**Product:** two-phase stepper motor with plug-in leads

**Who needs it and why**
- Builders of small routers, dispensers and packaging machines drive screws and belts by counting steps, with no position sensor.
- They need strong holding torque on a standard mounting face, in machines with little room behind the motor.

**Performance**
- 2.35 N·m holding torque at 3.1 A in both phases
- 1.8° a step, up to 1,000 rpm
- No more than 23 W drawn while holding, measured at the motor's connector with a cold winding
- Shaft load: 80 N sideways, 13 mm from the mounting face, and 20 N along the shaft

**Duty and environment**
- Holds at full current all day in a room at 40 °C, bolted to a metal plate
- Protection IP40

**What it must fit**
- NEMA 23 face: four M4 bolts on a 47.14 mm square, pilot 38.1 mm across and 1.6 mm high
- Coupling: 8 mm shaft ending 20.6 mm from the mounting face, with a flat 15.5 mm long and 7.5 mm over the flat
- Customer's driver: two current-regulating H-bridges on 24 to 48 V DC, four leads
- The leads must unplug without opening the motor. The connection takes 50 N of push or pull in the plug's direction.

**Size and mass**
- Body no more than 57 mm square (NEMA 23 frame) and 85 mm long behind the mounting face
- Connector no more than 12 mm beyond one side, leads not counted
- Nothing behind the rear face: axes stand back to back
- Mass up to 1.25 kg

**Volume**
- 50,000 a year

**Open**
- Internal layout, materials, processes and suppliers

The designer's answer:

**What the brief demands**

The frame is fixed, so torque must come from length, magnets and a small air gap. The shaft load is the second case. With bearing centres 61.6 mm apart and the front one 7.1 mm behind the face, 80 N puts 80 × (61.6 + 20.1) / 61.6 = 106 N on the front bearing and 26 N on the rear. The third case is heat: full current at standstill, with no fan.

**Steps and torque**

1. **A hybrid rotor with 50 teeth.** Four steps to a tooth pitch give 200 steps a turn. A smooth magnet rotor would need 100 poles round a 35 mm bore, about 1.1 mm each. A toothed rotor without magnets gives less torque for the same current.

2. **Eight stator poles of six teeth.** Poles 45° apart are 6.25 rotor pitches apart, which gives the quarter-pitch shift between phases. Six teeth span 39°. The rest is a 1.85 mm slot mouth for the winding needle. A seventh tooth would need 46° and doesn't fit.

3. **Two magnets, four cores.** One 32 mm magnet has 722 mm² of face. In the same 50 mm rotor it would feed 24 mm cores with 1,080 mm² of tooth tips, about 0.67 T at 1 T in the magnet. Two magnets feed 11.5 mm cores with 518 mm² each, about twice the density. Like poles meet in the middle.

4. **A 55 mm stack.** Each pole's flux must swing by 2.35 / (√2 × 50 × 3.1 × 132 turns) = 81 µWb each way. I estimate 2.4 to 2.6 N·m. A stack 10 mm shorter would give about 2.0. A longer one adds about 17 g/mm and soon uses up the mass limit. The yoke is 2.55 mm at its thinnest, less than half a pole's 6.3 mm, so it saturates early. That is the price of the frame size.

**Keeping 0.06 mm of air**

5. **Spigots centre the bells.** Tie screws alone would leave 0.2 mm a side in their 3.4 mm holes, and the rotor would touch. Instead, each bell's 35 mm spigot enters the honed bore by 1.3 mm as a push fit. Its bearing seat is turned in the same chucking.

6. **Two 608 ball bearings.** A plain bush needs running clearance, which comes straight out of the gap. Worst offsets are seat position 10 µm, spigot play 8, rotor run-out 5, ring play 11 and shaft bending about 5: 39 µm. The magnets' side pull adds roughly half as much again, so about 58 of 60 µm is used before the give and clearance of the balls are counted. With every tolerance at its worst the rotor may touch under the full 80 N, so this has to be tested. A few samples won't show the worst case: every closed motor must be turned under 80 N from each side in turn, and rejected if it rubs. Before release the balls' share has to be worked out, and the seats' position band halved to 0.01 mm, which frees about 7 µm. If the balls take more than that leaves, the gap must also be widened, at a cost in torque.

7. **Spring preload from the rear.** A wave washer gives 40 N at 1 mm height, twice the thrust. A shim picked in tenths takes up the stack's height tolerance.

8. **A stainless 303 shaft.** It is non-magnetic, so it doesn't short the magnets. At the 7.7 mm grinding relief under the front bearing's rear edge, bending is 1,535 N·mm / 44.8 mm³ = 34 MPa and torsion is 26 MPa. Tripled for the groove's sharp corners, they combine to √(102² + 3 × 78²) = 169 MPa; 303 bears about 240 in fatigue.

9. **Keyed, bonded cores.** A press fit would need a fixture to set the half-tooth shift. Here each sheet has a tongue 1.8° from a tooth gap. Turning the two middle cores over shifts them by 3.6° on one straight keyway. The tongues see about 23 MPa (522 N on 23 mm²).

**Heat in the slots**

10. **0.6 mm wire, 33 turns a pole.** A phase is 19 m long: 0.01724 × 19 / 0.283 = 1.16 Ω, or 11 W. Wire of 0.5 mm would take 32 W for both phases and miss the limit.

11. **Varnished slots.** Hot copper gives about 30 W. At an estimated 2.3 K/W to the room, the winding reaches 40 + 69 = 109 °C. The moulded insulators bear 130 °C. A dry winding would come to about 145 °C, so varnish is part of the design.

**Four wires out of the side**

12. **A ring-shaped board** brings four winding pins to a JST VH header beside the rear bell. The plug lies alongside the stack with its leads toward the flange, so nothing stands behind the motor. Fixed leads through a grommet would be smaller but can't be unplugged.

13. **A moulded holder** slides into a dovetail in the rear bell. Two ribs behind the board take the plug's push. Two staked 1.6 mm studs take the pull: 50 N / 4.0 mm² = 12 MPa.

**Making, at 50,000 a year**

- Bells: die-cast A380, 1° draft outside and 3° in the coil room, 0.4 mm left on turned faces. The front one is drilled and countersunk, the rear one tapped M3.
- Laminations: 0.5 mm M400-50A from one progressive die. The rotor disc comes out of the stator's bore. Dimples lock the sheets, and one end sheet of each stack is pierced so that stacks part. The bore is honed and the rotor ground.
- Shaft: turned, milled, then ground between centres.
- Insulators and holder: moulded PBT-GF30 V0. The rear insulator is moulded round its pins.
- Spacer: moulded PA6-GF30.
- Coils: enamelled copper, needle-wound in place and varnished.
- Board: 1.6 mm FR4, etched and routed.
- Film and label: die-cut PET.
- Bought: magnets (N35SH, unmagnetised), bearings, shim, wave washer, pins, header, plug, contacts, leads and M3×70 screws.

**Assembly**

1. Push an insulator into each end of the stack. Wind both phases, solder the ends to the pins and varnish.
2. Solder the header to the board. Set the board on its pegs, stake them and solder the pins.
3. Slide cores and magnets up to the shaft's collar and bond them. Grind and wash the rotor while it attracts nothing. Fit spacer and bearings.
4. Put holder, film, wave washer and shim into the rear bell, then the stator.
5. Guide the rotor in between centres, push the front bell home and tighten four screws from the front. Friction carries the torque with 2,350 / 29.3 / 0.15 = 535 N of clamping, 134 N a screw, where an M3 of class 8.8 gives about 2,000.
6. Stake the holder's studs, magnetise the closed motor, test, label and plug in the leads.

In service only the leads are changed. An opened motor would draw chips into its gap.

**Check against the brief**

- Holding torque 2.35 N·m: to be tested. The margin is a few per cent and the estimate is less certain than that, so first samples go on a torque gauge. If they fall short, the stack must grow; the mass limit leaves nearly 9 mm. But about 2 mm more already uses up what the 23 W limit leaves, so the winding then needs fewer turns of thicker wire.
- 1.8° a step: met, 200 steps.
- 1,000 rpm: to be tested. The winding generates about 56 V peak there (81 µWb × 132 × 5,236 /s), above the 48 V supply. Expect under 1 N·m on 48 V; on 24 V it may not reach this speed. Fewer turns would lower the voltage but need more than 3.1 A for the torque, so the buyer has to say whether 1,000 rpm may be promised on 48 V only.
- 23 W cold: to be tested. The winding alone takes 22 W, and the rest has to cover the wire's tolerance and the board's tracks. That is about 37 mΩ a phase, so both must be worked out before release.
- All-day holding at 40 °C: to be tested, 109 °C estimated. It depends on the varnish and the metal plate.
- Shaft loads: met for strength, with 169 MPa at the groove against 240, and for thrust, with 40 N of preload against 20 N. The air gap under 80 N isn't shown at the worst tolerances: the seats, and perhaps the gap, must change as in point 6, and every motor is to be tested.
- NEMA 23 face and coupling: met, drawn to the brief's sizes. M4 heads of 7 mm clear the stack's corners by 0.87 mm.
- Driver and four leads: met, and they unplug from outside. The board's tracks are the weakest link and bear 3.5 A against 3.1.
- Plug force 50 N: met in the holder, with 12 MPa in the studs, where hot PBT-GF30 bears about 60. The bought plug's latch is to be tested.
- Body: met, 56 mm square (56.1 over the label) and 75.8 mm long, against 57 and 85.
- Connector: met, 10.3 mm of 12, at the plug's latch.
- Nothing behind the rear face: met, the shaft ends 1.4 mm inside it.
- Mass: met, 1.1 kg of 1.25.
- IP40: met with the plug in. Bearing shields close the shaft holes. At the connector the board's tab ends 0.4 mm from the holder's walls all round. Its 2 mm holes let it shift by 0.2 mm on the 1.6 mm studs, so the gap is about 0.6 mm at most along the edges and 0.8 mm at the tab's rounded corners, and a 1 mm probe stays out. Grooves 0.9 mm deep in the end walls would leave 1.3 mm and let it in, so these walls are plain.
- 50,000 a year: not shown yet. The processes suit it, but the cycle times of winding and load-testing have to be worked out.

design.py (build123d, millimetres) builds the pieces and their assembly, and ends with product, the parts list, where each made piece names the folder of its shop programs. Its other words: bodies: what moves as one, the first standing still; joins: how the copies of a body hold; joints: a tree, each at 0 in the pose drawn; flexible: thin and springy; cables: drawn only; order: each copy with the way it comes from, and how far; show: about six seconds of the product at work; stands: false if it is held, hung or bolted down; mounted: what a wall, door or bench holds; set: formed after fitting; in_place: wound, tied or threaded where it sits; yearly: how many are made in a year; spec: the ratings, loads, sizes and flows of such a product; drives: what moves each axis; tools: tool points with their payload; tolerances: datums, sizes and fits that matter, by piece. Part 1 of 2:

FILE: design.py
"""Two-phase hybrid stepper motor, 56 mm square, long stack: 1.8 degrees a step, 3.1 A a phase, 2.35 N m holding.

The motor's own frame: z runs along the shaft from the mounting face to the rear, x points to the connector, y down.
"""
import functools
import math

from build123d import *


# ---- Frame
FRAME = 56
BODY_L = 75.8
CORNER_D = 64.6  # the circle that cuts the corners of stack and bells
SCOOP_AT, SCOOP_R = 19.2, 4  # room for the mounting bolts and their key
EDGE_R = 0.6
TIE_X, TIE_Y, TIE_HOLE = 16, 24.5, 3.4

# ---- Laminations
SHEET = 0.5
# The press gauges the strip and stacks to height, with more or fewer sheets: the stator to +-0.25, a rotor's four cores together to +-0.3
STATOR_SHEETS, CORE_SHEETS = 110, 23  # of strip at its nominal thickness
BORE, AIR_GAP = 35, 0.06  # the least gap: the bands of bore and rotor only widen it
POLES, POLE_TEETH, ROTOR_TEETH = 8, 6, 50
TOOTH_W, STATOR_TOOTH_H, ROTOR_TOOTH_H = 0.9, 0.8, 1.2
GAP_ROOT_W = 0.9
POLE_W, SHOE_AT, YOKE_AT, SLOT_END = 6.3, 19.1, 25.45, 26.6
PUNCH_R = 0.15  # the punches round the corners of slots and tooth gaps by this
SLOT_MOUTH = 1.85  # passes the winding needle
DIMPLE_D, DIMPLE_H, DIMPLE_PRESS = 2, 0.25, 0.02  # half-sheared pegs that lock each sheet to the next
STATOR_DIMPLE_X, STATOR_DIMPLE_Y = 24.5, 15.5
ROTOR_DIMPLES, ROTOR_DIMPLE_R = 5, 12

STACK_L, CORE_L = STATOR_SHEETS * SHEET, CORE_SHEETS * SHEET
BELL_L = (BODY_L - STACK_L) / 2
STACK_END = BELL_L + STACK_L
ROTOR_D = BORE - 2 * AIR_GAP
POLE_PITCH, TOOTH_PITCH = 360 / POLES, 360 / ROTOR_TEETH

# ---- Bells
FLANGE_T, FLANGE_R = 5, 4
MOUNT_PITCH, MOUNT_HOLE, MOUNT_SINK = 47.14, 5, 5.4  # NEMA 23
PILOT_D, PILOT_H = 38.1, 1.6  # NEMA 23
MOAT_IN, MOAT_OUT, MOAT_DEPTH = 19.3, 20.8, 0.3  # cast relief round the pilot
POCKETS, POCKET_IN, POCKET_OUT, POCKET_DEPTH, POCKET_RIB = 3, 11, 16, 0.8, 4.5
SHAFT_HOLE, NOTCH_W, NOTCH_OUT = 9.4, 4, 6.3
RECESS_W, RECESS_DEPTH = 6.5, 0.6
SINK_D = 5.8
ROOM_AT, ROOM_DEPTH, ROOM_R = 26.1, 7.9, 2  # eight-sided room for the coil ends
SPIGOT_D, SPIGOT_H, SPIGOT_RELIEF = BORE, 1.3, 0.2  # a push fit that centres the bell in two sheets of the honed bore, and ends 1.2 short of the rotor
SPIGOT_BAND = 0.016  # over its size, like the bore's H6
HUB_CELLS, CELL_IN, CELL_OUT, CELL_DEPTH, CELL_RIB, CELL_R = 6, 12.8, 15.8, 9, 2, 1.2
SEAT_D = 22.006  # 22 H6 for the 608's outer ring, which slides
SHOULDER_D, END_WALL = 18.6, 2.2
DOVETAIL_W, DOVETAIL_ANGLE = 20.4, 30  # notch for the connector holder, at the bell's side
STOCK = 0.4  # left on the castings' turned faces
DRAFT_OUT, DRAFT_IN, DRAFT_SHALLOW = 1, 3, 10
CAST_R, FLOOR_R, LEAD_IN = 0.8, 0.5, 0.3
CORED_MOUNT = 4.4

# ---- Rotor
SHAFT_D, SHAFT_OUT, TIP_CHAMFER = 8, 20.6, 0.4  # NEMA 23 length
JOURNAL_D, OUTPUT_D = SHAFT_D + 0.002, SHAFT_D - 0.01  # j5 in the 608s; h7 where the front bearing slides past and the coupling sits
FLAT_L, FLAT_OVER, FLAT_TURN = 15.5, 7.5, 10
CENTRE_D, CENTRE_PILOT, CENTRE_DEPTH = 3.35, 1.6, 3.4  # DIN 332 A 1.6
RELIEF_D, SEAT_RELIEF_D, RELIEF_W = 7.7, 9.7, 0.7  # run-outs for the grinding wheel
CORE_BORE, BOND_PLAY = 10, 0.02  # the cores slide onto a ground seat and are bonded there
COLLAR_D, COLLAR_L = 11.5, 2.3  # stops the cores on one side and the front bearing on the other
KEY_W, KEY_AT, KEY_RELIEF = 3, 4.25, 0.8  # a tongue in each sheet's bore, with a notch at either root
KEYWAY_W, KEYWAY_AT = KEY_W + 0.02, KEY_AT - 0.1
KEY_OFFSET = TOOTH_PITCH / 4  # from the tongue to a tooth gap, so that a core turned over stands half a tooth on
CORES_OVER = 0.3  # the seat is so much longer than the rotor, and the shaft alone spaces the bearings
MAGNET_D, MAGNET_BORE, MAGNET_T = 32, 10.2, 2
SPACER_D, SPACER_BORE, SPACER_T = 12, 8.2, 2
BEARING_D, BEARING_W, INNER_RING_D, OUTER_RING_BORE = 22, 7, 12.5, 18.5  # 608 with shields
SHIM_D, SHIM_BORE, SHIM_T = 21.8, 16, 0.4  # picked in tenths, from none to 1, to suit the stator's height, so that the wave washer stands 1 high
WAVE_D, WAVE_BORE, WAVE_T, WAVES = 21.4, 16, 0.25, 3
WAVE_PRESS = 0.1  # it is drawn so far into the seat's floor

ROTOR_L = 4 * CORE_L + 2 * MAGNET_T
ROTOR_AT = (BODY_L - ROTOR_L) / 2
# Each core's start, and whether it is turned over: north, south, south, north
CORES = [(ROTOR_AT + k * CORE_L + (k + 1) // 2 * MAGNET_T, k in (1, 2)) for k in range(4)]
CORE_SEAT_D = CORE_BORE - BOND_PLAY
COLLAR_AT, SPACER_AT = ROTOR_AT - COLLAR_L, ROTOR_AT + ROTOR_L + CORES_OVER
BEARINGS_AT = [COLLAR_AT - BEARING_W, SPACER_AT + SPACER_T]
SHIM_AT = BEARINGS_AT[1] + BEARING_W
SHAFT_END = BODY_L - 1.4

# ---- Insulators and winding
LINER, LINER_PLAY, LINER_L, LINER_DRAFT = 0.8, 0.05, 27.3, 0.5
SADDLE_T, RIM_H, RIM_LAP, RIM_R, LINER_MOUTH = 0.9, 4.8, 0.1, 2, 2.4
ENTRY_W, ENTRY_AT = 8.4, 24.8  # notch in the rim, through which the wire drops to a pole's first layer
BOSS_D, BOSS_AT = 2.7, 25.9  # one at the end of each slot, for a peg or a terminal pin
PEG_D, PEG_H, PEG_PLAY = 1.4, 2.2, 0.1
PIN_D, PIN_L, PIN_SEAT = 1, 6.3, 2.8  # terminal pins, moulded into bosses that end at PIN_SEAT
PIN_NECK_D, PIN_NECK_L, PIN_NECK_AT = 0.7, 0.6, 0.6  # keys a pin in the plastic
WIRE, WIRE_PITCH, WIRE_R = 0.6, 0.65, 0.9  # the pitch is the size over the enamel
WIRE_DRAWN = WIRE + 0.01  # with a skin of its enamel; the rest is left as the gap between turns
LANES, LAYERS, WRAPS, WRAP_PITCH = 6, 6, 2, 0.68  # 33 turns on a pole, two round a pin
WIRE_OFF = 1.4  # from the iron to the middle of the nearest wire
LINK_AT, LINK_R, LINK_STEP = 25.02, 2, 0.7  # a link from pole to pole steps down at each peg, and so clears the other phase's

FIRST_LAYER, FIRST_LANE = POLE_W / 2 + WIRE_OFF, YOKE_AT - WIRE_OFF
BOSS_ANGLES = [(k - 1.5) * POLE_PITCH for k in range(POLES)]
PIN_ANGLES, STAKE_ANGLES = BOSS_ANGLES[:4], BOSS_ANGLES[4:]  # at the rear: pins on the connector's side, the board's pegs opposite

# ---- Board and connector
BOARD_T, BOARD_AT, BOARD_HOLE = 1.6, 25.3, 37.2
NECK_W, TAB_W, TAB_IN, TAB_OUT = 15.2, 26.2, 29.6, 36.3  # the tab ends 0.4 from the holder's drafted walls, which keeps a 1 mm probe out
PIN_HOLE, POST_HOLE = 1.3, 1.7
FILM_T, FILM_AT, FILM_HOLE = 0.25, 24.6, 38.4
HOLDER_W, HOLDER_H, HOLDER_WALL, HOLDER_END, HOLDER_R = 31.6, 9.9, 1.1, 2.2, 0.8
WINDOW_W, FLANK_GAP, END_GAP = 16.8, 0.15, 0.2  # crush ribs bridge the gaps round the dovetail
CRUSH_D, CRUSH_AT, CRUSH_Y, CRUSH = 1.2, 27, 9.5, 0.1  # a rib on each flank and two on the end, drawn CRUSH into the bell
HEEL_Y, HEEL_W, HEEL_L = 13.2, 3, 9.6  # two pads that lie on the bell's drafted side
HOLDER_AT = FRAME / 2
LEDGE_Y, LEDGE_W = 10.8, 0.9  # two ribs behind the board's tab take the push of the plug
STUD_D, STUD_AT, STUD_BOSS, STUD_HOLE = 1.6, 34.2, 1.8, 2  # a stud on each rib, staked over the tab, takes the pull
WAYS, WAY_PITCH, POST, POSTS_AT = 4, 3.96, 1.14, 32.9  # JST VH
VH_W, VH_BASE_H, VH_WALL_W, VH_WALL_H, VH_POST_H, VH_TAIL, VH_MATED = 15.8, 3.2, 13.4, 9.4, 10.9, 3.7, 16.5  # JST VH
POST_GRIP = 0.04  # the header's body and the contact's spring are so much tighter than a post
CRIMP_END, CRIMP_L = 15, 1.5
LATCH_W = 7
LEAD_D = 1.7

# ---- Screws and label
SCREW_D, SCREW_PITCH, SCREW_L, SCREW_HEAD, SCREW_RIM = 3, 0.5, 70, 5.5, 0.4  # head as ISO 7046; 5 of thread in the rear bell
SCREW_AT = RECESS_DEPTH + (SINK_D - SCREW_HEAD) / 2 - SCREW_RIM
LABEL_W, LABEL_L, LABEL_T, LABEL_AT = 28, 17, 0.1, 28

ON_FLOOR = (Align.CENTER, Align.CENTER, Align.MIN)
OUTWARD = (Align.MIN, Align.CENTER)


def tan(degrees):
    return math.tan(math.radians(degrees))


def polar(radius, degrees):
    return radius * math.cos(math.radians(degrees)), radius * math.sin(math.radians(degrees))


def corners(x, y):
    return [(x, y), (-x, y), (-x, -y), (x, -y)]


TIES = corners(TIE_X, TIE_Y)
MOUNTS = corners(MOUNT_PITCH / 2, MOUNT_PITCH / 2)
STATOR_DIMPLE_SPOTS = corners(STATOR_DIMPLE_X, STATOR_DIMPLE_Y)
ROTOR_DIMPLE_SPOTS = [tuple(spot.position)[:2] for spot in PolarLocations(ROTOR_DIMPLE_R, ROTOR_DIMPLES)]
WAYS_AT = [(k - (WAYS - 1) / 2) * WAY_PITCH for k in range(WAYS)]
PIN_SPOTS = [polar(BOSS_AT, angle) for angle in PIN_ANGLES]
STUD_SPOTS = [(STUD_AT, LEDGE_Y), (STUD_AT, -LEDGE_Y)]


# ---------------------------------------------------------------- shared sketches
def level(sketch, z):
    return sketch.moved(Location((0, 0, z)))


def drafted(sketch, height, angle):
    """A sketch drawn out by height along z; it narrows by the draft angle on its way, or widens if that is negative."""
    with BuildPart() as prisms:
        for face in sketch.faces():
            with BuildPart() as prism:
                extrude(face, height, dir=(0, 0, 1))
                draft(prism.faces().filter_by(Axis.Z, reverse=True), Plane((0, 0, face.center().Z), z_dir=(0, 0, height)), angle)
    return prisms.part


def half_section(*points):
    """A profile of (radius, z) points, to revolve about z."""
    with BuildSketch(Plane.XZ) as section:
        Polygon(*points, align=None)
    return section.sketch


def octagon(apothem, radius=0):
    with BuildSketch() as shape:
        RegularPolygon(apothem, POLES, major_radius=False, rotation=POLE_PITCH / 2)
        if radius:
            fillet(shape.vertices(), radius)
    return shape.sketch


def ring_cells(inner, outer, count, rib, radius):
    """Curved pockets between straight ribs; the first lies on +x."""
    with BuildSketch() as cells:
        Circle(outer)
        Circle(inner, mode=Mode.SUBTRACT)
        with PolarLocations(0, count):
            Rectangle(outer + 1, rib, align=OUTWARD, mode=Mode.SUBTRACT)
        fillet(cells.vertices(), radius)
    return cells.sketch.rotate(Axis.Z, 180 / count)


@functools.cache
def body_outline():
    """The outline that stack and bells share."""
    with BuildSketch() as outline:
        Rectangle(FRAME, FRAME)
        Circle(CORNER_D / 2, mode=Mode.INTERSECT)
        with Locations(*corners(SCOOP_AT + FRAME / 4, SCOOP_AT + FRAME / 4)):
            RectangleRounded(FRAME / 2, FRAME / 2, SCOOP_R, mode=Mode.SUBTRACT)
        fillet([v for v in outline.vertices() if math.hypot(v.X, v.Y) > CORNER_D / 2 - 0.01], EDGE_R)
    return outline.sketch


def tooth_gap(tip, depth):
    """The gap between two trapezoidal teeth, on +x: from 0.2 clear of their tip radius to depth further out (or in, if negative)."""
    half_angle = math.radians(TOOTH_PITCH / 2) - TOOTH_W / 2 / tip
    x, y, root = tip * math.cos(half_angle), tip * math.sin(half_angle), tip + depth
    past = 0.2 / abs(depth)
    x, y = x + (x - root) * past, y + (y - GAP_ROOT_W / 2) * past
    with BuildSketch() as gap:
        Polygon(*[(x, -y), (root, -GAP_ROOT_W / 2), (root, GAP_ROOT_W / 2), (x, y)][:: 1 if depth > 0 else -1], align=None)
    return gap.sketch


def winding_trough(inset):
    """Outer and inner edge of the ring between yoke and pole shoes, less inset."""
    with BuildSketch() as outer:
        add(octagon(YOKE_AT - inset))
        add(octagon(SLOT_END - inset), rotation=POLE_PITCH / 2, mode=Mode.INTERSECT)
    return outer.sketch, octagon(SHOE_AT + inset)


def winding_slots(inset=0, mouth=0, corner=0):
    """The eight slots between the poles, less inset, each with its mouth into the bore."""
    outer, inner = winding_trough(inset)
    with BuildSketch() as slots:
        add(outer)
        add(inner, mode=Mode.SUBTRACT)
        with PolarLocations(0, POLES):
            Rectangle(FRAME / 2, POLE_W + 2 * inset, align=OUTWARD, mode=Mode.SUBTRACT)
        if corner:
            chamfer(slots.vertices(), corner)
        if mouth:
            add(slot_mouths(mouth))
    return slots.sketch


def slot_mouths(width):
    with BuildSketch() as mouths:
        with PolarLocations(BORE / 2 - 0.5, POLES, POLE_PITCH / 2):
            Rectangle(6, width, align=OUTWARD)
    return mouths.sketch


def stator_gaps():
    with BuildSketch() as gaps:
        with PolarLocations(0, POLES):
            with PolarLocations(0, POLE_TEETH - 1, -(POLE_TEETH - 2) / 2 * TOOTH_PITCH, (POLE_TEETH - 1) * TOOTH_PITCH):
                add(tooth_gap(BORE / 2, STATOR_TOOTH_H))
    return gaps.sketch


def rotor_disc(diameter):
    with BuildSketch() as disc:
        Circle(diameter / 2)
        with PolarLocations(0, ROTOR_TEETH, KEY_OFFSET):
            add(tooth_gap(ROTOR_D / 2, -ROTOR_TOOTH_H), mode=Mode.SUBTRACT)
    return disc.sketch


def keyed_bore():
    with BuildSketch() as bore:
        Circle(CORE_BORE / 2)
        Rectangle((CORE_BORE + KEY_RELIEF) / 2, KEY_W + 2 * KEY_RELIEF, align=OUTWARD)
        with Locations((KEY_AT, 0)):
            Rectangle(CORE_BORE, KEY_W, align=OUTWARD, mode=Mode.SUBTRACT)
    return bore.sketch


@functools.cache
def stator_outline():
    with BuildSketch() as outline:
        add(body_outline())
        Circle(BORE / 2, mode=Mode.SUBTRACT)
        add(winding_slots(mouth=SLOT_MOUTH), mode=Mode.SUBTRACT)
        add(stator_gaps(), mode=Mode.SUBTRACT)
        with Locations(*TIES):
            Circle(TIE_HOLE / 2, mode=Mode.SUBTRACT)
    return outline.sketch


@functools.cache
def rotor_outline():
    with BuildSketch() as outline:
        add(rotor_disc(ROTOR_D))
        add(keyed_bore(), mode=Mode.SUBTRACT)
    return outline.sketch


# ---------------------------------------------------------------- laminations
def lamination(outline, dimples, pierced):
    """One sheet. Its pegs lock into the pits of the next; the last of a stack is pierced there instead."""
    with BuildPart() as sheet:
        extrude(outline, SHEET)
        with Locations(*dimples):
            Cylinder(DIMPLE_D / 2, SHEET if pierced else DIMPLE_H, align=ON_FLOOR, mode=Mode.SUBTRACT)
            if not pierced:
                with Locations((0, 0, SHEET)):
                    Cylinder((DIMPLE_D + DIMPLE_PRESS) / 2, DIMPLE_H, align=ON_FLOOR)
    return sheet.part


def make_stator_lamination():
    return lamination(stator_outline(), STATOR_DIMPLE_SPOTS, False)


def make_stator_end_lamination():
    return lamination(stator_outline(), STATOR_DIMPLE_SPOTS, True)


def make_rotor_lamination():
    return lamination(rotor_outline(), ROTOR_DIMPLE_SPOTS, False)


def make_rotor_end_lamination():
    return lamination(rotor_outline(), ROTOR_DIMPLE_SPOTS, True)


# ---------------------------------------------------------------- bells: the outer face on z = 0, the stack's seat on z = BELL_L
RIM_CAST, HUB_CAST = BELL_L + STOCK, BELL_L + SPIGOT_H + STOCK
ROOM_FLOOR = BELL_L - ROOM_DEPTH


def floors(builder, z):
    return builder.faces().filter_by(Plane.XY).filter_by_position(Axis.Z, z - 0.01, z + 0.01)


def cup(outside, seat_floor):
    """A bell's outer body with the room for the coil ends, and the cored hub that takes the bearing."""
    with BuildPart() as bell:
        add(outside)
        add(drafted(level(octagon(ROOM_AT, ROOM_R), RIM_CAST), ROOM_FLOOR - RIM_CAST, DRAFT_IN), mode=Mode.SUBTRACT)
        hub = SPIGOT_D / 2 + STOCK - 0.1
        with Locations((0, 0, ROOM_FLOOR)):
            Cone(hub + (HUB_CAST - ROOM_FLOOR) * tan(DRAFT_IN), hub, HUB_CAST - ROOM_FLOOR, align=ON_FLOOR)
        fillet(floors(bell, ROOM_FLOOR).edges(), CAST_R)
        add(drafted(level(ring_cells(CELL_IN, CELL_OUT, HUB_CELLS, CELL_RIB, CELL_R), HUB_CAST), -CELL_DEPTH, DRAFT_IN), mode=Mode.SUBTRACT)
        fillet(floors(bell, HUB_CAST - CELL_DEPTH).edges(), FLOOR_R)
        mouth, depth = SEAT_D / 2 - 0.25, HUB_CAST - seat_floor - STOCK
        with Locations((0, 0, seat_floor + STOCK)):
            Cone(mouth - depth * tan(DRAFT_IN), mouth, depth, align=ON_FLOOR, mode=Mode.SUBTRACT)
        fillet(floors(bell, seat_floor + STOCK).edges(), FLOOR_R)
    return bell.part


def turned_inside(seat_floor):
    """What the lathe takes off the stack's side of a bell in one chucking: rim, spigot and bearing seat."""
    top, seat, spigot, relief = BELL_L + SPIGOT_H, SEAT_D / 2, SPIGOT_D / 2, BELL_L - SPIGOT_RELIEF
    return half_section((0, seat_floor), (seat, seat_floor), (seat, top - LEAD_IN), (seat + LEAD_IN, top), (spigot - LEAD_IN, top), (spigot, top - LEAD_IN),
                        (spigot, relief), (spigot + 2, relief), (spigot + 3, BELL_L), (FRAME, BELL_L), (FRAME, top + 1), (0, top + 1))


def screw_recesses():
    """The four shallow recesses for the tie screws' heads, open to the flange's edge."""
    with BuildPart() as recesses:
        with BuildSketch(Plane.XY.offset(-STOCK)):
            for x, y in TIES:
                with Locations((x, y + math.copysign(RECESS_W / 2, y))):
                    SlotCenterToCenter(RECESS_W, RECESS_W + 2 * STOCK * tan(DRAFT_SHALLOW), rotation=90)
        extrude(amount=STOCK + RECESS_DEPTH, taper=DRAFT_SHALLOW)
    return recesses.part


@functools.cache
def front_casting():
    with BuildPart() as outside:
        with BuildSketch(Plane.XY.offset(-STOCK)):
            RectangleRounded(FRAME, FRAME, FLANGE_R)
        extrude(amount=STOCK + FLANGE_T, taper=DRAFT_OUT)
        add(drafted(level(body_outline(), -STOCK), STOCK + RIM_CAST, DRAFT_OUT))
        revolve(half_section((0, -PILOT_H), (MOAT_IN, -PILOT_H), (MOAT_IN + 0.05, -STOCK), (0, -STOCK)), Axis.Z)
    with BuildPart() as bell:
        add(cup(outside.part, BEARINGS_AT[0]))
        # room for the bearing's inner ring and shield
        with Locations((0, 0, END_WALL - PILOT_H)):
            Cone(SHOULDER_D / 2 - 0.5, SHOULDER_D / 2, BEARINGS_AT[0] + STOCK + PILOT_H - END_WALL, align=ON_FLOOR, mode=Mode.SUBTRACT)
        fillet(floors(bell, END_WALL - PILOT_H).edges(), CAST_R)
        # shaft hole with its three notches
        with BuildSketch(Plane.XY.offset(-PILOT_H)) as hole:
            with PolarLocations(0, POCKETS):
                Rectangle(NOTCH_OUT + 1, NOTCH_W, align=OUTWARD)
            Circle(NOTCH_OUT, mode=Mode.INTERSECT)
            Circle(SHAFT_HOLE / 2)
            fillet([v for v in hole.vertices() if abs(v.Y) > 0.01], 0.4)
        extrude(amount=END_WALL, taper=2 * DRAFT_IN, mode=Mode.SUBTRACT)
        add(drafted(level(ring_cells(POCKET_IN, POCKET_OUT, POCKETS, POCKET_RIB, CAST_R), -PILOT_H), POCKET_DEPTH, DRAFT_SHALLOW), mode=Mode.SUBTRACT)
        fillet(floors(bell, POCKET_DEPTH - PILOT_H).edges(), FLOOR_R)
        revolve(half_section((MOAT_IN + 0.05, -STOCK), (MOAT_OUT + 0.1, -STOCK), (MOAT_OUT - 0.1, MOAT_DEPTH), (MOAT_IN + 0.2, MOAT_DEPTH)), Axis.Z, mode=Mode.SUBTRACT)
        add(screw_recesses(), mode=Mode.SUBTRACT)
        with Locations(*[(x, y, -STOCK) for x, y in MOUNTS]):
            Cone(CORED_MOUNT / 2 - 0.3, CORED_MOUNT / 2, STOCK + FLANGE_T, align=ON_FLOOR, mode=Mode.SUBTRACT)
    return bell.part


def make_front_bell():
    with BuildPart() as bell:
        add(front_casting())
        revolve(turned_inside(BEARINGS_AT[0]), Axis.Z, mode=Mode.SUBTRACT)
        # mounting face and pilot
        pilot = PILOT_D / 2
        revolve(half_section((pilot - LEAD_IN - 1, -PILOT_H - 1), (FRAME, -PILOT_H - 1), (FRAME, 0), (pilot, 0), (pilot, LEAD_IN - PILOT_H)), Axis.Z, mode=Mode.SUBTRACT)
        with Locations(*[Location((x, y, 0), (180, 0, 0)) for x, y in MOUNTS]):
            CounterSinkHole(MOUNT_HOLE / 2, MOUNT_SINK / 2, counter_sink_angle=90)
        with Locations(*[Location((x, y, RECESS_DEPTH), (180, 0, 0)) for x, y in TIES]):
            CounterSinkHole(TIE_HOLE / 2, SINK_D / 2, counter_sink_angle=90)
    return bell.part


def dovetail(play):
    """The notch in the rear bell's side, wider toward the inside."""
    half = lambda x: DOVETAIL_W / 2 - play + (FRAME / 2 - x) * tan(DOVETAIL_ANGLE)
    inner, outer = ROOM_AT, FRAME / 2 + 0.6
    with BuildSketch() as notch:
        Polygon((inner, -half(inner)), (outer, -half(outer)), (outer, half(outer)), (inner, half(inner)), align=None)
    return notch.sketch


def holder_notch():
    with BuildSketch(Plane.XY.offset(RIM_CAST)) as notch:
        add(dovetail(0))
        with Locations((ROOM_AT - 2, 0)):
            Rectangle(2, dovetail(0).bounding_box().size.Y, align=OUTWARD)
    return drafted(notch.sketch, ROOM_FLOOR - RIM_CAST, DRAFT_OUT)


@functools.cache
def rear_casting():
    with BuildPart() as outside:
        add(drafted(level(body_outline(), RIM_CAST), -RIM_CAST, DRAFT_OUT))
    with BuildPart() as bell:
        add(cup(outside.part, END_WALL))
        Cone(SHAFT_HOLE / 2, SHAFT_HOLE / 2 + 0.3, END_WALL + STOCK, align=ON_FLOOR, mode=Mode.SUBTRACT)
        add(holder_notch(), mode=Mode.SUBTRACT)
    return bell.part


def make_rear_bell():
    with BuildPart() as bell:
        add(rear_casting())
        revolve(turned_inside(END_WALL), Axis.Z, mode=Mode.SUBTRACT)
        with Locations(*TIES):
            Hole(SCREW_D / 2)  # M3
    return bell.part


# ---------------------------------------------------------------- shaft and what sits on it
def shaft_profile():
    """(radius, z) along the outside, from the output end to the rear; the front journal begins at the mounting face, and the cores' seat has a lead-in at the rear."""
    out, r, collar, seat = OUTPUT_D / 2, JOURNAL_D / 2, COLLAR_D / 2, CORE_SEAT_D / 2
    return [(out - TIP_CHAMFER, -SHAFT_OUT), (out, TIP_CHAMFER - SHAFT_OUT), (out, 0), (r, LEAD_IN), (r, COLLAR_AT), (collar, COLLAR_AT), (collar, ROTOR_AT), (seat, ROTOR_AT),
            (seat, SPACER_AT - LEAD_IN), (seat - LEAD_IN / 2, SPACER_AT), (r, SPACER_AT), (r, SHAFT_END - TIP_CHAMFER), (r - TIP_CHAMFER, SHAFT_END)]


def make_shaft():
    with BuildPart() as shaft:
        revolve(half_section((0, -SHAFT_OUT), *shaft_profile(), (0, SHAFT_END)), Axis.Z)
        with Locations((0, 0, COLLAR_AT - RELIEF_W), (0, 0, SPACER_AT)):
            add(ring(COLLAR_D, RELIEF_D, RELIEF_W), mode=Mode.SUBTRACT)
        with Locations((0, 0, ROTOR_AT)):
            add(ring(COLLAR_D, SEAT_RELIEF_D, RELIEF_W), mode=Mode.SUBTRACT)
        # the keyway lies in line with the flat, and its mouth is flared
        with BuildSketch(Plane.XZ.offset(KEYWAY_AT)):
            with Locations((0, SPACER_AT)):
                Rectangle(KEYWAY_W, SPACER_AT - COLLAR_AT, align=(Align.CENTER, Align.MAX))
                RegularPolygon(KEYWAY_W / 2 + LEAD_IN, 4)
        extrude(amount=COLLAR_D / 2, mode=Mode.SUBTRACT)
        with Locations(Location((0, 0, -SHAFT_OUT), (180, 0, 0)), (0, 0, SHAFT_END)):
            CounterSinkHole(CENTRE_PILOT / 2, CENTRE_D / 2, CENTRE_DEPTH, counter_sink_angle=60)
        with Locations((0, SHAFT_D / 2 - FLAT_OVER, -SHAFT_OUT)):
            Box(SHAFT_D, 1, FLAT_L, align=(Align.CENTER, Align.MAX, Align.MIN), mode=Mode.SUBTRACT)
    return shaft.part


def ring(outside, bore, height, edge=0):
    with BuildPart() as part:
        Cylinder(outside / 2, height, align=ON_FLOOR)
        Hole(bore / 2)
        if edge:
            chamfer(part.edges().filter_by(GeomType.CIRCLE), edge)
    return part.part


def make_magnet():
    """Once it is magnetised, its south face lies on z = 0."""
    return ring(MAGNET_D, MAGNET_BORE, MAGNET_T, 0.2)


def make_spacer():
    return ring(SPACER_D, SPACER_BORE, SPACER_T)


def make_bearing_inner_ring():
    return ring(INNER_RING_D, SHAFT_D, BEARING_W, 0.3)


def make_bearing_outer_ring():
    """With balls and shields, which lie 0.3 below its faces."""
    with BuildPart() as outer:
        add(ring(BEARING_D, OUTER_RING_BORE, BEARING_W, 0.3))
        with Locations((0, 0, 0.3)):
            add(ring(OUTER_RING_BORE + 1, INNER_RING_D + 0.1, BEARING_W - 0.6))
    return outer.part


def make_shim():
    return ring(SHIM_D, SHIM_BORE, SHIM_T)


def make_wave_washer():
    rise = BODY_L - END_WALL + WAVE_PRESS - SHIM_AT - SHIM_T - WAVE_T
    with BuildPart() as wave:
        for k in range(13):
            with BuildSketch(Plane.XZ.rotated((0, 0, k * 30 / WAVES))):
                with Locations((WAVE_BORE / 2, rise * (1 - math.cos(math.radians(k * 30))) / 2)):
                    Rectangle((WAVE_D - WAVE_BORE) / 2, WAVE_T, align=Align.MIN)
        loft()
    with BuildPart() as washer:
        with PolarLocations(0, WAVES):
            add(wave.part)
    return washer.part


# ---------------------------------------------------------------- insulators and coils
def less_bosses(sketch):
    with BuildSketch() as rest:
        add(sketch)
        with PolarLocations(BOSS_AT, POLES, POLE_PITCH / 2):
            Circle(BOSS_D / 2, mode=Mode.SUBTRACT)
    return rest.sketch


def liner_rooms():
    """What is left of the slots inside the liners."""
    return drafted(less_bosses(winding_slots(LINER_PLAY + LINER, LINER_MOUTH)), -LINER_L, LINER_DRAFT)


def stud(d, staked):
    """A stud through the board. It is moulded 1.5 d proud, with a point that guides the board, and a hot punch melts that into a head."""
    r, tip = d / 2, BOARD_T + 1.5 * d + LEAD_IN
    head = [(r, BOARD_T), (d, BOARD_T), (0.7 * d, BOARD_T + r), (0, BOARD_T + r)]
    point = [(r - tip * tan(LINER_DRAFT), tip - LEAD_IN), (r - LEAD_IN, tip), (0, tip)]
    with BuildPart() as part:
        revolve(half_section((0, 0), (r, 0), *(head if staked else point)), Axis.Z)
    return part.part


@functools.cache
def bobbin():
    """What both insulators share. It lies on the stack's face at z = 0; the slot liners reach down to the stack's middle."""
    skin = LINER_PLAY + LINER
    outer, inner = winding_trough(skin)
    with BuildPart() as fence:
        add(drafted(inner, RIM_H, LINER_DRAFT))
        add(drafted(octagon(SHOE_AT - RIM_LAP), RIM_H, -LINER_DRAFT), mode=Mode.SUBTRACT)
        add(drafted(slot_mouths(LINER_MOUTH), RIM_H, -LINER_DRAFT), mode=Mode.SUBTRACT)
    with BuildPart() as saddle:
        with BuildSketch(Plane.YZ.offset(SHOE_AT + skin / 2)) as section:
            Rectangle(POLE_W + 2 * skin, SADDLE_T, align=(Align.CENTER, Align.MIN))
            fillet(section.vertices().group_by(Axis.Y)[-1], WIRE_R - WIRE / 2)
        extrude(amount=YOKE_AT - SHOE_AT - skin)
    with BuildSketch(Plane.XY.offset(SADDLE_T)) as entries:
        with PolarLocations(YOKE_AT, POLES):
            Rectangle(4 * LINER, ENTRY_W)
    with BuildPart() as insulator:
        # outer rim, inner fences and the saddles between them make a bobbin on each pole
        add(drafted(octagon(YOKE_AT + RIM_LAP, RIM_R), RIM_H, LINER_DRAFT))
        add(drafted(less_bosses(outer), RIM_H, -LINER_DRAFT), mode=Mode.SUBTRACT)
        add(drafted(entries.sketch, RIM_H, -DRAFT_OUT), mode=Mode.SUBTRACT)
        add(fence.part)
        with PolarLocations(0, POLES):
            add(saddle.part)
        add(drafted(winding_slots(LINER_PLAY, corner=PUNCH_R), -LINER_L, LINER_DRAFT))
        add(liner_rooms(), mode=Mode.SUBTRACT)
    return insulator.part


def make_insulator():
    """The front one: the links from pole to pole run round its pegs."""
    with BuildPart() as insulator:
        add(bobbin())
        with Locations((0, 0, RIM_H)):
            with PolarLocations(BOSS_AT, POLES, POLE_PITCH / 2):
                Cone(PEG_D / 2, PEG_D / 2 - PEG_H * tan(DRAFT_OUT), PEG_H, align=ON_FLOOR)
    return insulator.part


def make_terminal_insulator(staked=True):
    """The rear one: it carries the four terminal pins, and the board on four staked pegs."""
    with BuildSketch(Plane.XY.offset(PIN_SEAT)) as wrap_rooms:
        with Locations(*PIN_SPOTS):
            Circle(BOSS_D)
    with BuildSketch(Plane.XY.offset((PIN_SEAT + RIM_H) / 2)) as start_ways:
        with PolarLocations(YOKE_AT, 2, POLE_PITCH, 2 * POLE_PITCH):
            Rectangle(4 * LINER, YOKE_AT * tan(POLE_PITCH / 2), align=(Align.CENTER, Align.MAX))
    with BuildPart() as insulator:
        add(bobbin())
        for room in (wrap_rooms, start_ways):
            add(drafted(room.sketch, RIM_H, -DRAFT_OUT), mode=Mode.SUBTRACT)
        with Locations(*[(x, y, SADDLE_T) for x, y in PIN_SPOTS]):
            add(make_terminal_pin(), mode=Mode.SUBTRACT)
        with Locations(*[(*polar(BOSS_AT, angle), RIM_H) for angle in STAKE_ANGLES]):
            add(stud(PEG_D, staked))
    return insulator.part


def make_terminal_pin():
    with BuildPart() as pin:
        Cylinder(PIN_D / 2, PIN_L, align=ON_FLOOR)
        chamfer(pin.edges().filter_by(GeomType.CIRCLE), LEAD_IN)
        with Locations((0, 0, PIN_NECK_AT)):
            add(ring(BOSS_D, PIN_NECK_D, PIN_NECK_L), mode=Mode.SUBTRACT)
    return pin.part


def bend(x, y, z, radius=WIRE_R, out=0, up=0):
    """A corner of the wire's middle line, with the stack from z = 0 to STACK_L. On its way round, the wire also moves sideways by out or up."""
    return Vector(x, y, z), radius, Vector(out, 0, up)


def over_end(rear, layer):
    height = SADDLE_T + WIRE / 2 + layer * WIRE_PITCH
    return STACK_L + height if rear else -height


def pole_turns(side, come, go):
    """The turns round the pole on +x, for a wire that comes along the rim at (x, z) and goes on at (x, z). It drops through the rim's notch to a first run on that side.
    It runs straight along the pole; over one end it changes lane, and in a layer's last lane it steps out to the next layer."""
    lanes = [(range(LANES)[:: -1 if layer % 2 else 1][k // 2], layer) for layer in range(LAYERS) for k in range(2 * LANES - 1)]
    runs = [(FIRST_LANE - lane * WIRE_PITCH, -(-1) ** k * (FIRST_LAYER + layer * WIRE_PITCH), layer) for k, (lane, layer) in enumerate([*lanes, lanes[-1]])]
    runs, rear = runs[side > 0:], come[1] > 0
    if len(runs) % 2 != (rear != (go[1] > 0)):
        runs.pop()
    path = [bend(come[0], 0, come[1], out=ENTRY_AT - come[0])]
    for here, there in zip([(ENTRY_AT, 0, 0), *runs], runs):
        shift = (there[0] - here[0]) / 2
        path += [bend(here[0] + k * shift, y, over_end(rear, here[2]), WIRE_R + layer * WIRE_PITCH, shift) for k, (_, y, layer) in enumerate((here, there))]
        rear = not rear
    return [*path, bend(*runs[-1][:2], go[1], out=go[0] - runs[-1][0])]


def coil_corners():
    """One phase, wound through: from its start pin round every second pole, each the other way than the last, to its finish pin.
    The links lie over the front insulator's rim, outside its pegs."""
    (x, y), r, rise = polar(BOSS_AT, -POLE_PITCH / 2), (PIN_D + WIRE) / 2, WRAP_PITCH / 4
    seat, low, peg = STACK_L + PIN_SEAT + WIRE / 2, -RIM_H - WIRE_PITCH / 2, LINK_AT * tan(POLE_PITCH / 2)
    wrap_up = [bend(x + dx, y + dy, seat + (k - 1) * rise, r, up=rise) for k, (dx, dy) in enumerate(corners(r, r) * WRAPS)]
    wrap_down = [(corner + shift, r, -shift) for corner, _, shift in wrap_up[::-1]]
    link = [bend(LINK_AT, peg, low - 2 * LINK_STEP, LINK_R, up=LINK_STEP), bend(peg, LINK_AT, low - LINK_STEP, LINK_R, up=LINK_STEP)]
    pin, arrive, leave = (x + r, wrap_down[0][0].Z), (LINK_AT, low), (LINK_AT, low - 2 * LINK_STEP)
    poles = [[*wrap_up, *pole_turns(-1, pin, leave), *link], [*pole_turns(-1, arrive, leave), *link],
             [*pole_turns(1, arrive, leave), *link], [*pole_turns(-1, arrive, pin), *wrap_down]]
    return [(corner.rotate(Axis.Z, 2 * k * POLE_PITCH), radius, shift.rotate(Axis.Z, 2 * k * POLE_PITCH)) for k, path in enumerate(poles) for corner, radius, shift in path]


def coil_moves():
    """The wire's start, its bends and its last straight. A bend is: the straight before it, the way that the wire comes, the axis, angle and radius, and the move along that axis."""
    path, moves, used = coil_corners(), [], 0
    for (before, _, moved), (corner, radius, shift), (after, *_) in zip(path, path[1:], path[2:]):
        come, go = corner - before - moved, after - corner - shift
        axis, angle = come.cross(go).normalized(), round(come.get_angle(go))
        leg = radius * tan(angle / 2)
        moves.append((round(come.length - used - leg, 6), come.normalized(), axis, angle, radius, round(shift.dot(axis), 6)))
        used = leg
    return path[0][0] + path[0][2], moves, go.length - used


def make_coil():
    """One length of wire for a whole phase."""
    start, moves, last = coil_moves()
    section = Edge.make_circle(WIRE_DRAWN / 2, Plane(start, z_dir=moves[0][1]))
    skin = [Face(Wire([section]))]
    for feed, come, axis, angle, radius, shift in moves:
        if feed:
            skin.append(Face.extrude(section, come * feed))
            section = section.moved(Location(come * feed))
        pivot = Axis(section.arc_center + axis.cross(come) * radius, axis)
        sections = [section.rotate(pivot, turned).moved(Location(axis * shift * turned / angle)) for turned in range(0, angle + 1, 15)]
        skin.append(Shell.make_loft([Wire([edge]) for edge in sections]).face() if shift else Face.revolve(section, angle, pivot))
        middle, go = sections[-1].arc_center, come.rotate(Axis((0, 0, 0), axis), angle)
        section = Edge.make_circle(WIRE_DRAWN / 2, Plane(middle, x_dir=sections[-1] @ 0 - middle, z_dir=go))
    skin += [Face.extrude(section, go * last), Face(Wire([section.moved(Location(go * last))]))]
    with BuildPart() as coil:
        add(Solid(Shell(skin)).fix(), clean=False)
    return coil.part


# ---------------------------------------------------------------- board, film and connector
def board_outline():
    with BuildSketch() as outline:
        add(octagon(BOARD_AT))
        Rectangle(TAB_OUT, NECK_W, align=OUTWARD)
        with Locations((TAB_IN, 0)):
            Rectangle(TAB_OUT - TAB_IN, TAB_W, align=OUTWARD)
        fillet([v for v in outline.vertices() if v.X > TAB_IN - 0.01 or abs(v.Y) < NECK_W / 2 + 0.01], 0.6)
        with Locations(*[Location(polar(BOSS_AT + 1, angle), angle) for angle in STAKE_ANGLES]):
            SlotCenterToCenter(2, PEG_D + 2 * PEG_PLAY, mode=Mode.SUBTRACT)
        with Locations(*STUD_SPOTS):
            Circle(STUD_HOLE / 2, mode=Mode.SUBTRACT)
        Circle(BOARD_HOLE / 2, mode=Mode.SUBTRACT)
    return outline.sketch


def make_junction_board():
    with BuildPart() as board:
        extrude(board_outline(), BOARD_T)
        with Locations(*PIN_SPOTS):
            Hole(PIN_HOLE / 2)
        with Locations(*[(POSTS_AT, y) for y in WAYS_AT]):
            Hole(POST_HOLE / 2)
    return board.part


def make_insulating_film():
    with BuildPart() as film:
        with BuildSketch() as outline:
            add(octagon(FILM_AT))
            Rectangle(FRAME / 2, NECK_W, align=OUTWARD)
            fillet(outline.vertices(), 1)
            Circle(FILM_HOLE / 2, mode=Mode.SUBTRACT)
        extrude(amount=FILM_T)
    return film.part


def holder_room():
    """The holder's inside: room for the board's tab and the header, two ribs behind the tab, and the window to the motor."""
    with BuildSketch() as mouth:
        with Locations((HOLDER_AT + HOLDER_WALL, 0)):
            Rectangle(HOLDER_H - 2 * HOLDER_WALL, HOLDER_W - 2 * HOLDER_END, align=OUTWARD)
        fillet(mouth.vertices(), 0.3)
    with BuildSketch() as window:
        with Locations((FRAME / 2, 0)):
            Rectangle(8, WINDOW_W)
    with BuildSketch(Plane.XY.offset(RIM_H + BOARD_T)) as ledges:
        with Locations((HOLDER_AT, LEDGE_Y), (HOLDER_AT, -LEDGE_Y)):
            Rectangle(HOLDER_H, LEDGE_W, align=OUTWARD)
        with Locations(*STUD_SPOTS):
            Circle(STUD_BOSS / 2)
    with BuildPart() as room:
        add(drafted(mouth.sketch, BELL_L - HOLDER_WALL, DRAFT_OUT))
        add(drafted(ledges.sketch, BELL_L, -DRAFT_OUT), mode=Mode.SUBTRACT)
        add(drafted(window.sketch, ROOM_DEPTH, DRAFT_OUT))
    return room.part


def heel_strips():
    """Two tapering strips along the holder's inner face; the heel pads are as wide as these."""
    with BuildSketch() as strips:
        with Locations((HOLDER_AT - 1, HEEL_Y), (HOLDER_AT - 1, -HEEL_Y)):
            Rectangle(4, HEEL_W)
    return drafted(strips.sketch, HEEL_L, DRAFT_IN)


def make_connector_holder(staked=True):
    """Its mouth lies in the stack's rear face, z = 0. The ribs on the dovetail's flanks draw it onto its heel pads, and those on the end push it against the stack."""
    with BuildPart() as heels:
        add(side_profile(HOLDER_W, (HOLDER_AT, 0), (HOLDER_AT + 1, 0), (HOLDER_AT + 1, BELL_L), (HOLDER_AT - BELL_L * tan(DRAFT_OUT), BELL_L)))
        add(heel_strips(), mode=Mode.INTERSECT)
    with BuildSketch() as key:
        add(dovetail(FLANK_GAP))
        rib_y = DOVETAIL_W / 2 + (FRAME / 2 - CRUSH_AT) * tan(DOVETAIL_ANGLE) - (CRUSH_D / 2 - CRUSH) * math.hypot(1, tan(DOVETAIL_ANGLE))
        with Locations((CRUSH_AT, rib_y), (CRUSH_AT, -rib_y)):
            RegularPolygon(CRUSH_D / 2, 6)
    with BuildPart() as holder:
        with BuildSketch():
            with Locations((HOLDER_AT, 0)):
                RectangleRounded(HOLDER_H, HOLDER_W, HOLDER_R, align=OUTWARD)
        extrude(amount=BELL_L, taper=DRAFT_OUT)
        fillet(holder.edges().group_by(Axis.Z)[-1], HOLDER_R - 0.3)
        add(heels.part)
        add(drafted(key.sketch, ROOM_DEPTH - END_GAP, DRAFT_OUT))
        with Locations(*[(CRUSH_AT, y, ROOM_DEPTH - END_GAP) for y in (CRUSH_Y, -CRUSH_Y)]):
            Cone(CRUSH_D / 2, CRUSH_D / 4, END_GAP + CRUSH, align=ON_FLOOR)
        add(holder_room(), mode=Mode.SUBTRACT)
        with Locations(*[Location((x, y, RIM_H + BOARD_T), (180, 0, 0)) for x, y in STUD_SPOTS]):
            add(stud(STUD_D, staked))
    return holder.part


def side_profile(width, *points):
    """A prism across the connector, from (x, z) points."""
    with BuildPart() as prism:
        extrude(half_section(*points), width / 2, both=True)
    return prism.part


def make_header():
    """JST B4P-VH: the posts' row on y, the board's face on z = 0, the lock wall toward +x."""
    with BuildPart() as header:
        add(side_profile(VH_W, (-4.8, 0), (2, 0), (2, VH_BASE_H), (-4.8, VH_BASE_H)))
        add(side_profile(VH_WALL_W, (2, 0), (3, 0), (3, 7.4), (3.7, 7.4), (3.7, 7.9), (3, VH_WALL_H), (2, VH_WALL_H)))
        with Locations(*[(0, y) for y in WAYS_AT]):
            Box(POST - POST_GRIP, POST - POST_GRIP, VH_BASE_H, align=ON_FLOOR, mode=Mode.SUBTRACT)
    return header.part


def make_header_post():
    with BuildPart() as post:
        with Locations((0, 0, -VH_TAIL)):
            Box(POST, POST, VH_TAIL + VH_POST_H, align=ON_FLOOR)
        chamfer(post.edges().filter_by(Axis.Z, reverse=True), LEAD_IN)
    return post.part


def make_plug():
    """JST VHR-4N, in the header's frame."""
    with BuildPart() as plug:
        add(side_profile(VH_W, (-4.2, VH_BASE_H), (1.95, VH_BASE_H), (1.95, VH_MATED), (-4.2, VH_MATED)))
        fillet(plug.edges().filter_by(Axis.Z), 0.3)
        # the latch: a pad, a web, and a lever with a hook at one end and a thumb ridge at the other
        add(side_profile(LATCH_W + 1, (1.9, 9.8), (2.4, 9.8), (2.4, VH_MATED), (1.9, VH_MATED)))
        add(side_profile(LATCH_W, (2.3, 10), (3.8, 10), (3.8, 7.3), (3.1, 7.3), (3.1, 6.8), (3.9, 5.4), (5, 5.4), (5, 14), (5.4, 14.2), (5.4, 15), (3.8, 15), (3.8, 10.9), (2.3, 10.9)))
        fillet(plug.edges().filter_by(Axis.Y).group_by(Axis.X)[-1], 0.3)
        add(side_profile(LATCH_W - 3, (4.6, 5.4), (5, 5.4), (5, 14), (4.6, 14)), mode=Mode.SUBTRACT)
        with Locations(*[(0, y, 0) for y in WAYS_AT]):
            add(side_profile(3.1, (-2.4, VH_BASE_H + 1), (1.3, VH_BASE_H + 1), (1.3, VH_MATED), (-2.4, VH_MATED)), mode=Mode.SUBTRACT)
            add(side_profile(1.6, (-4.2, 5), (-2.4, 5), (-2.4, 8.5), (-4.2, 8.5)), mode=Mode.SUBTRACT)  # window for the contact's lance
            Box(POST + 0.4, POST + 0.4, VH_MATED, align=ON_FLOOR, mode=Mode.SUBTRACT)
        chamfer([edge for z in (VH_BASE_H, VH_MATED) for mouth in floors(plug, z).face().inner_wires() for edge in mouth.edges()], 0.2)
    return plug.part


def make_contact():
    """JST SVH-21T-P1.1, in the header's frame: a spring box on the post, a lance and a crimp barrel."""
    with BuildPart() as contact:
        add(side_profile(2.9, (-2.35, VH_BASE_H + 1), (1.25, VH_BASE_H + 1), (1.25, VH_POST_H + 0.6), (-2.35, VH_POST_H + 0.6)))
        add(side_profile(1.2, (-2.9, 8.45), (-2.35, 6), (-2.35, 8.45)))
        add(side_profile(2.4, (-2.1, 0), (-0.85, 0), (-0.85, VH_MATED), (-2.1, VH_MATED)), mode=Mode.SUBTRACT)
        with Locations((0, 0, VH_POST_H + 0.3)):
            Cylinder(LEAD_D / 2 + 0.25, CRIMP_END - VH_POST_H - 0.3, align=ON_FLOOR)
        with Locations((0, 0, CRIMP_END)):
            Hole(LEAD_D / 2, CRIMP_L)
        Box(POST - POST_GRIP, POST, VH_POST_H + 0.2, align=ON_FLOOR, mode=Mode.SUBTRACT)
    return contact.part


# ---------------------------------------------------------------- screws and label
def make_tie_screw():
    """The head's top on z = 0, the shank toward -z."""
    r, head = SCREW_D / 2, SCREW_HEAD / 2
    with BuildPart() as screw:
        revolve(half_section((0, -SCREW_L), (r - 0.3, -SCREW_L), (r, 0.3 - SCREW_L), (r, r - head - SCREW_RIM), (head, -SCREW_RIM), (head, 0), (0, 0)), Axis.Z)
        with PolarLocations(0, 2, angular_range=180):  # cross recess H1
            add(side_profile(0.7, (-1.6, 0), (-0.5, -1.8), (0.5, -1.8), (1.6, 0)), mode=Mode.SUBTRACT)
        with BuildSketch():
            Rectangle(1.5, 1.5, rotation=45)
        extrude(amount=-1.5, taper=12, mode=Mode.SUBTRACT)
    return screw.part


def make_label():
    with BuildPart() as label:
        with BuildSketch():
            RectangleRounded(LABEL_W, LABEL_L, 0.5)
        extrude(amount=LABEL_T)
    return label.part


# ---------------------------------------------------------------- places
MOTOR = Plane((0, 0, FRAME / 2), x_dir=(0, -1, 0), z_dir=(1, 0, 0)).location
BOARD_FACE = STACK_END + RIM_H


def at(z, x=0, y=0, turn=0, flip=False):
    """A place in the motor's frame; a flipped piece has its z toward the flange."""
    return MOTOR * Location((x, y, z), (180 * flip, 0, turn))


def core_sheet(z, over, k):
    """The place of a core's sheet k, with its tongue in the shaft's keyway."""
    keyway = FLAT_TURN - 90
    return at(z + CORE_L - k * SHEET, turn=-keyway, flip=True) if over else at(z + k * SHEET, turn=keyway)


def spot(z, x=0, y=0):
    return [round(v, 3) for v in at(z, x, y).position]

if __name__ == "__main__":
    stator_sheet, rotor_sheet, rotor_end_sheet = make_stator_lamination(), make_rotor_lamination(), make_rotor_end_lamination()
    pin, coil, magnet, screw, contact = make_terminal_pin(), make_coil(), make_magnet(), make_tie_screw(), make_contact()
    inner_ring, outer_ring, post = make_bearing_inner_ring(), make_bearing_outer_ring(), make_header_post()
    assembly = Compound(children=[
        at(0) * make_front_bell(),  # Front bell-1
        at(BODY_L, flip=True) * make_rear_bell(),  # Rear bell-1
        *[at(BELL_L + k * SHEET) * stator_sheet for k in range(STATOR_SHEETS - 1)],  # Stator lamination
        at(STACK_END - SHEET) * make_stator_end_lamination(),  # Stator end lamination-1
        at(BELL_L, flip=True) * make_insulator(),  # Insulator-1
        at(STACK_END) * make_terminal_insulator(),  # Terminal insulator-1
        *[at(STACK_END + SADDLE_T, x, y) * pin for x, y in PIN_SPOTS],  # Terminal pin
        *[at(BELL_L, turn=k * POLE_PITCH) * coil for k in (1, 2)],  # Coil
        at(BOARD_FACE + BOARD_T, flip=True) * make_junction_board(),  # Junction board-1
        at(STACK_END + ROOM_DEPTH, flip=True) * make_insulating_film(),  # Insulating film-1
        at(STACK_END) * make_connector_holder(),  # Connector holder-1
        at(BOARD_FACE, POSTS_AT, flip=True) * make_header(),  # Header-1
        *[at(BOARD_FACE, POSTS_AT, y, flip=True) * post for y in WAYS_AT],  # Header post
        at(BOARD_FACE, POSTS_AT, flip=True) * make_plug(),  # Plug-1
        *[at(BOARD_FACE, POSTS_AT, y, flip=True) * contact for y in WAYS_AT],  # Contact
        at(0, turn=FLAT_TURN) * make_shaft(),  # Shaft-1
        *[core_sheet(z, over, k) * rotor_sheet for z, over in CORES for k in range(CORE_SHEETS - 1)],  # Rotor lamination
        *[core_sheet(z, over, CORE_SHEETS - 1) * rotor_end_sheet for z, over in CORES],  # Rotor end lamination
        at(CORES[1][0], flip=True) * magnet,  # Magnet-1
        at(CORES[2][0] + CORE_L) * magnet,  # Magnet-2
        at(SPACER_AT) * make_spacer(),  # Spacer-1
        *[at(z) * inner_ring for z in BEARINGS_AT],  # Bearing inner ring
        *[at(z) * outer_ring for z in BEARINGS_AT],  # Bearing outer ring
        at(SHIM_AT) * make_shim(),  # Shim-1
        at(SHIM_AT + SHIM_T) * make_wave_washer(),  # Wave washer-1
        *[at(SCREW_AT, x, y, flip=True) * screw for x, y in TIES],  # Tie screw
        Location((LABEL_AT + LABEL_L / 2, 0, FRAME), (0, 0, 90)) * make_label(),  # Label-1
    ])


def copies(name, count):
    return [f"{name}-{k + 1}" for k in range(count)]


def put(names, way, travel):
    return {"put": names if isinstance(names, list) else [names], "from": way, "travel": travel}


def stacked(sheets, way):
    """The die stacks each sheet onto the one before, beginning with the pierced one."""
    return [{"put": [sheets[-1]]}, *[put(sheet, way, 2) for sheet in sheets[-2::-1]]]


FRONT, REAR, UP = [-1, 0, 0], [1, 0, 0], [0, 0, 1]
STATOR_STACK = [*copies("Stator lamination", STATOR_SHEETS - 1), "Stator end lamination-1"]
CORE_STACKS = [[*copies("Rotor lamination", (k + 1) * (CORE_SHEETS - 1))[k * (CORE_SHEETS - 1):], f"Rotor end lamination-{k + 1}"] for k in range(len(CORES))]
COILS, PINS, POSTS, CONTACTS = copies("Coil", 2), copies("Terminal pin", WAYS), copies("Header post", WAYS), copies("Contact", WAYS)
BEARING = {"bought": "BEARING 608", "variant": "608-2Z/C3: two shields, radial clearance 8 to 23 um, grease for 150 C"}
# The fits that keep the rotor clear of the bore against the magnets' side pull. A bell's datums are its rim and its spigot
ON_SPIGOT = [0, SPIGOT_D / 2, BELL_L + SHEET]
BELL_FITS = {"datums": [[STATOR_DIMPLE_X, STATOR_DIMPLE_Y, BELL_L], ON_SPIGOT],
             "features": [{"at": ON_SPIGOT, "size": [0, SPIGOT_BAND]}, {"at": [0, SEAT_D / 2, BELL_L - BEARING_W / 2], "size": [-0.006, 0.007], "position": 0.02}]}  # the seat is 22 H6
BORE_FIT = {"features": [{"at": [*polar(BORE / 2, TOOTH_PITCH / 2), SHEET / 2], "size": "H6"}]}  # gauged on the honed stack
ROTOR_FIT = {"features": [{"at": [*polar(ROTOR_D / 2, -KEY_OFFSET), SHEET / 2], "size": "h5"}]}  # gauged on the ground rotor, with a run-out of 0.01 at most on its bearings
JOURNAL_FITS = {"features": [{"at": [0, 0, z + BEARING_W / 2], "d": JOURNAL_D, "size": [-0.004, 0.002]} for z in BEARINGS_AT]}  # 8 j5
# Each lead's colour, and its way (z, x, y) after it has left the plug
LEADS = [("#c8101e", [(43.5, 38, -4.5), (35.5, 49, -1.5), (34.5, 60, 2.5), (39.5, 73, 6)]),
         ("#d8501a", [(44, 38, -0.5), (36.5, 48, 3), (35, 59.5, 6.5), (39.5, 73.5, 9)]),
         ("#d4a90a", [(44.5, 36.5, 3), (38, 45.5, 5), (35.5, 59.5, 8.5), (40, 72, 11)]),
         ("#0b7f78", [(44.5, 37, 7), (38, 46.5, 8.5), (36, 59, 10.5), (39.5, 70.5, 13)])]

product = {
    "name": "Two-phase hybrid stepper motor, 56 mm square, 2.35 N m",
    "yearly": 50000,
    "pieces": {
        "Front bell": {"folder": "front_bell", "material": "aluminium A380", "finish": "aluminium"},
        "Rear bell": {"folder": "rear_bell", "material": "aluminium A380", "finish": "aluminium"},
        "Stator lamination": {"folder": "stator_lamination", "material": "electrical steel M400-50A", "finish": "black paint"},
        "Stator end lamination": {"folder": "stator_end_lamination", "material": "electrical steel M400-50A", "finish": "black paint"},
        "Rotor lamination": {"folder": "rotor_lamination", "material": "electrical steel M400-50A", "finish": "steel"},
        "Rotor end lamination": {"folder": "rotor_end_lamination", "material": "electrical steel M400-50A", "finish": "steel"},
        "Shaft": {"folder": "shaft", "material": "stainless steel 303", "finish": "stainless steel"},
        "Spacer": {"folder": "spacer", "material": "PA6-GF30", "finish": "#d9822b plastic"},
        "Insulator": {"folder": "insulator", "material": "PBT-GF30 V0", "finish": "white plastic"},  # class B, 130 C
        "Terminal insulator": {"folder": "terminal_insulator", "material": "PBT-GF30 V0", "finish": "white plastic", "set": True},
        "Coil": {"folder": "coil", "material": "copper", "finish": "copper", "flexible": True},  # enamelled wire that is soft as it is wound; the finished coil is stiff
        "Junction board": {"folder": "junction_board", "material": "FR4", "finish": "#1d6b35 plastic"},
        "Insulating film": {"folder": "insulating_film", "material": "PET", "finish": "#e6e8e6 plastic"},
        "Connector holder": {"folder": "connector_holder", "material": "PBT-GF30 V0", "finish": "white plastic", "set": True},
        "Label": {"folder": "label", "material": "PET", "finish": "white plastic"},
        "Terminal pin": {"bought": "bobbin terminal pin 1 x 6.3 for moulding in, tinned brass, necked and pointed", "finish": "tin", "material": "brass C260", "grams": 0.04},
        "Magnet": {"bought": "ring magnet NdFeB N35SH 32 x 10.2 x 2, oriented axially, supplied unmagnetised", "finish": "nickel", "grams": 10.8},
        "Bearing inner ring": BEARING,
        "Bearing outer ring": BEARING,
        "Shim": {"bought": "shim ring for bearing 608, 16 x 21.8 x 0.4", "finish": "steel", "material": "steel DC01", "grams": 0.5},
        "Wave washer": {"bought": "wave washer for bearing 608, 21.4 x 16 x 0.25, three waves, 2 high free, 40 N at 1", "finish": "blackened steel",
                        "material": "spring steel", "grams": 0.3, "flexible": True},
        "Tie screw": {"bought": "countersunk cross-recess screw M3x70, head as ISO 7046, class 8.8, with locking patch", "finish": "zinc steel", "material": "bolt steel 23MnB4", "grams": 3.6,
                      "threads": [{"male": True, "d": SCREW_D, "pitch": SCREW_PITCH, "from": [0, 0, 18 - SCREW_L], "to": [0, 0, -SCREW_L]}]},
        "Header": {"bought": "connector header JST B4P-VH, 4 pins, 250 V 10 A", "finish": "white plastic", "material": "PA6 V0", "grams": 0.6},
        "Header post": {"bought": "connector header JST B4P-VH, 4 pins, 250 V 10 A", "finish": "tin", "material": "brass C260", "grams": 0.16},
        "Plug": {"bought": "plug housing JST VHR-4N, 4 ways, 250 V 10 A", "finish": "white plastic", "material": "PA6 V0", "grams": 0.9},
        "Contact": {"bought": "crimp contact JST SVH-21T-P1.1, 22 to 18 AWG, 7 A", "finish": "tin", "material": "phosphor bronze", "grams": 0.2},
    },
    "tolerances": {"Front bell": BELL_FITS, "Rear bell": BELL_FITS, "Stator lamination": BORE_FIT, "Stator end lamination": BORE_FIT,
                   "Rotor lamination": ROTOR_FIT, "Rotor end lamination": ROTOR_FIT, "Shaft": JOURNAL_FITS},
    "bodies": {"frame": ["Front bell-1"],
               "rotor": ["Shaft-1", *sum(CORE_STACKS, []), *copies("Magnet", 2), "Spacer-1", *copies("Bearing inner ring", 2)]},
    "joins": [
        *[[a, b, "press"] for stack in (STATOR_STACK, *CORE_STACKS) for a, b in zip(stack, stack[1:])],  # the dimples interlock
        # The tongues carry the torque; an epoxy for 150 C fills the play. The first sheet lies over the grinding relief
        *[[sheet, "Shaft-1", "glue"] for sheet in sum(CORE_STACKS, [])[1:]],
        *[["Magnet-1", stack[-1], "glue"] for stack in CORE_STACKS[:2]],
        *[["Magnet-2", stack[0], "glue"] for stack in CORE_STACKS[2:]],
        *[[bearing, "Shaft-1", "press"] for bearing in copies("Bearing inner ring", 2)],
        *[["Terminal insulator-1", name, "overmould"] for name in PINS],
        *[[COILS[k % 2], name, "solder"] for k, name in enumerate(PINS)],  # the end turns trap both insulators
        *[[name, "Junction board-1", "solder"] for name in (*PINS, *POSTS)],
        *[[name, "Junction board-1", "stake"] for name in ("Terminal insulator-1", "Connector holder-1")],
        ["Connector holder-1", "Rear bell-1", "press"],
        *[[name, "Header-1", "press"] for name in POSTS],
        *[[name, "Plug-1", "snap"] for name in CONTACTS],
        ["Plug-1", "Header-1", "snap"],
        ["Label-1", STATOR_STACK[round((LABEL_AT + LABEL_L / 2 - BELL_L) / SHEET)], "glue"],  # it sticks to every sheet under it
    ],
    "joints": [{"name": "shaft", "type": "hinge", "on": "frame", "moves": "rotor", "at": spot(0), "axis": FRONT}],
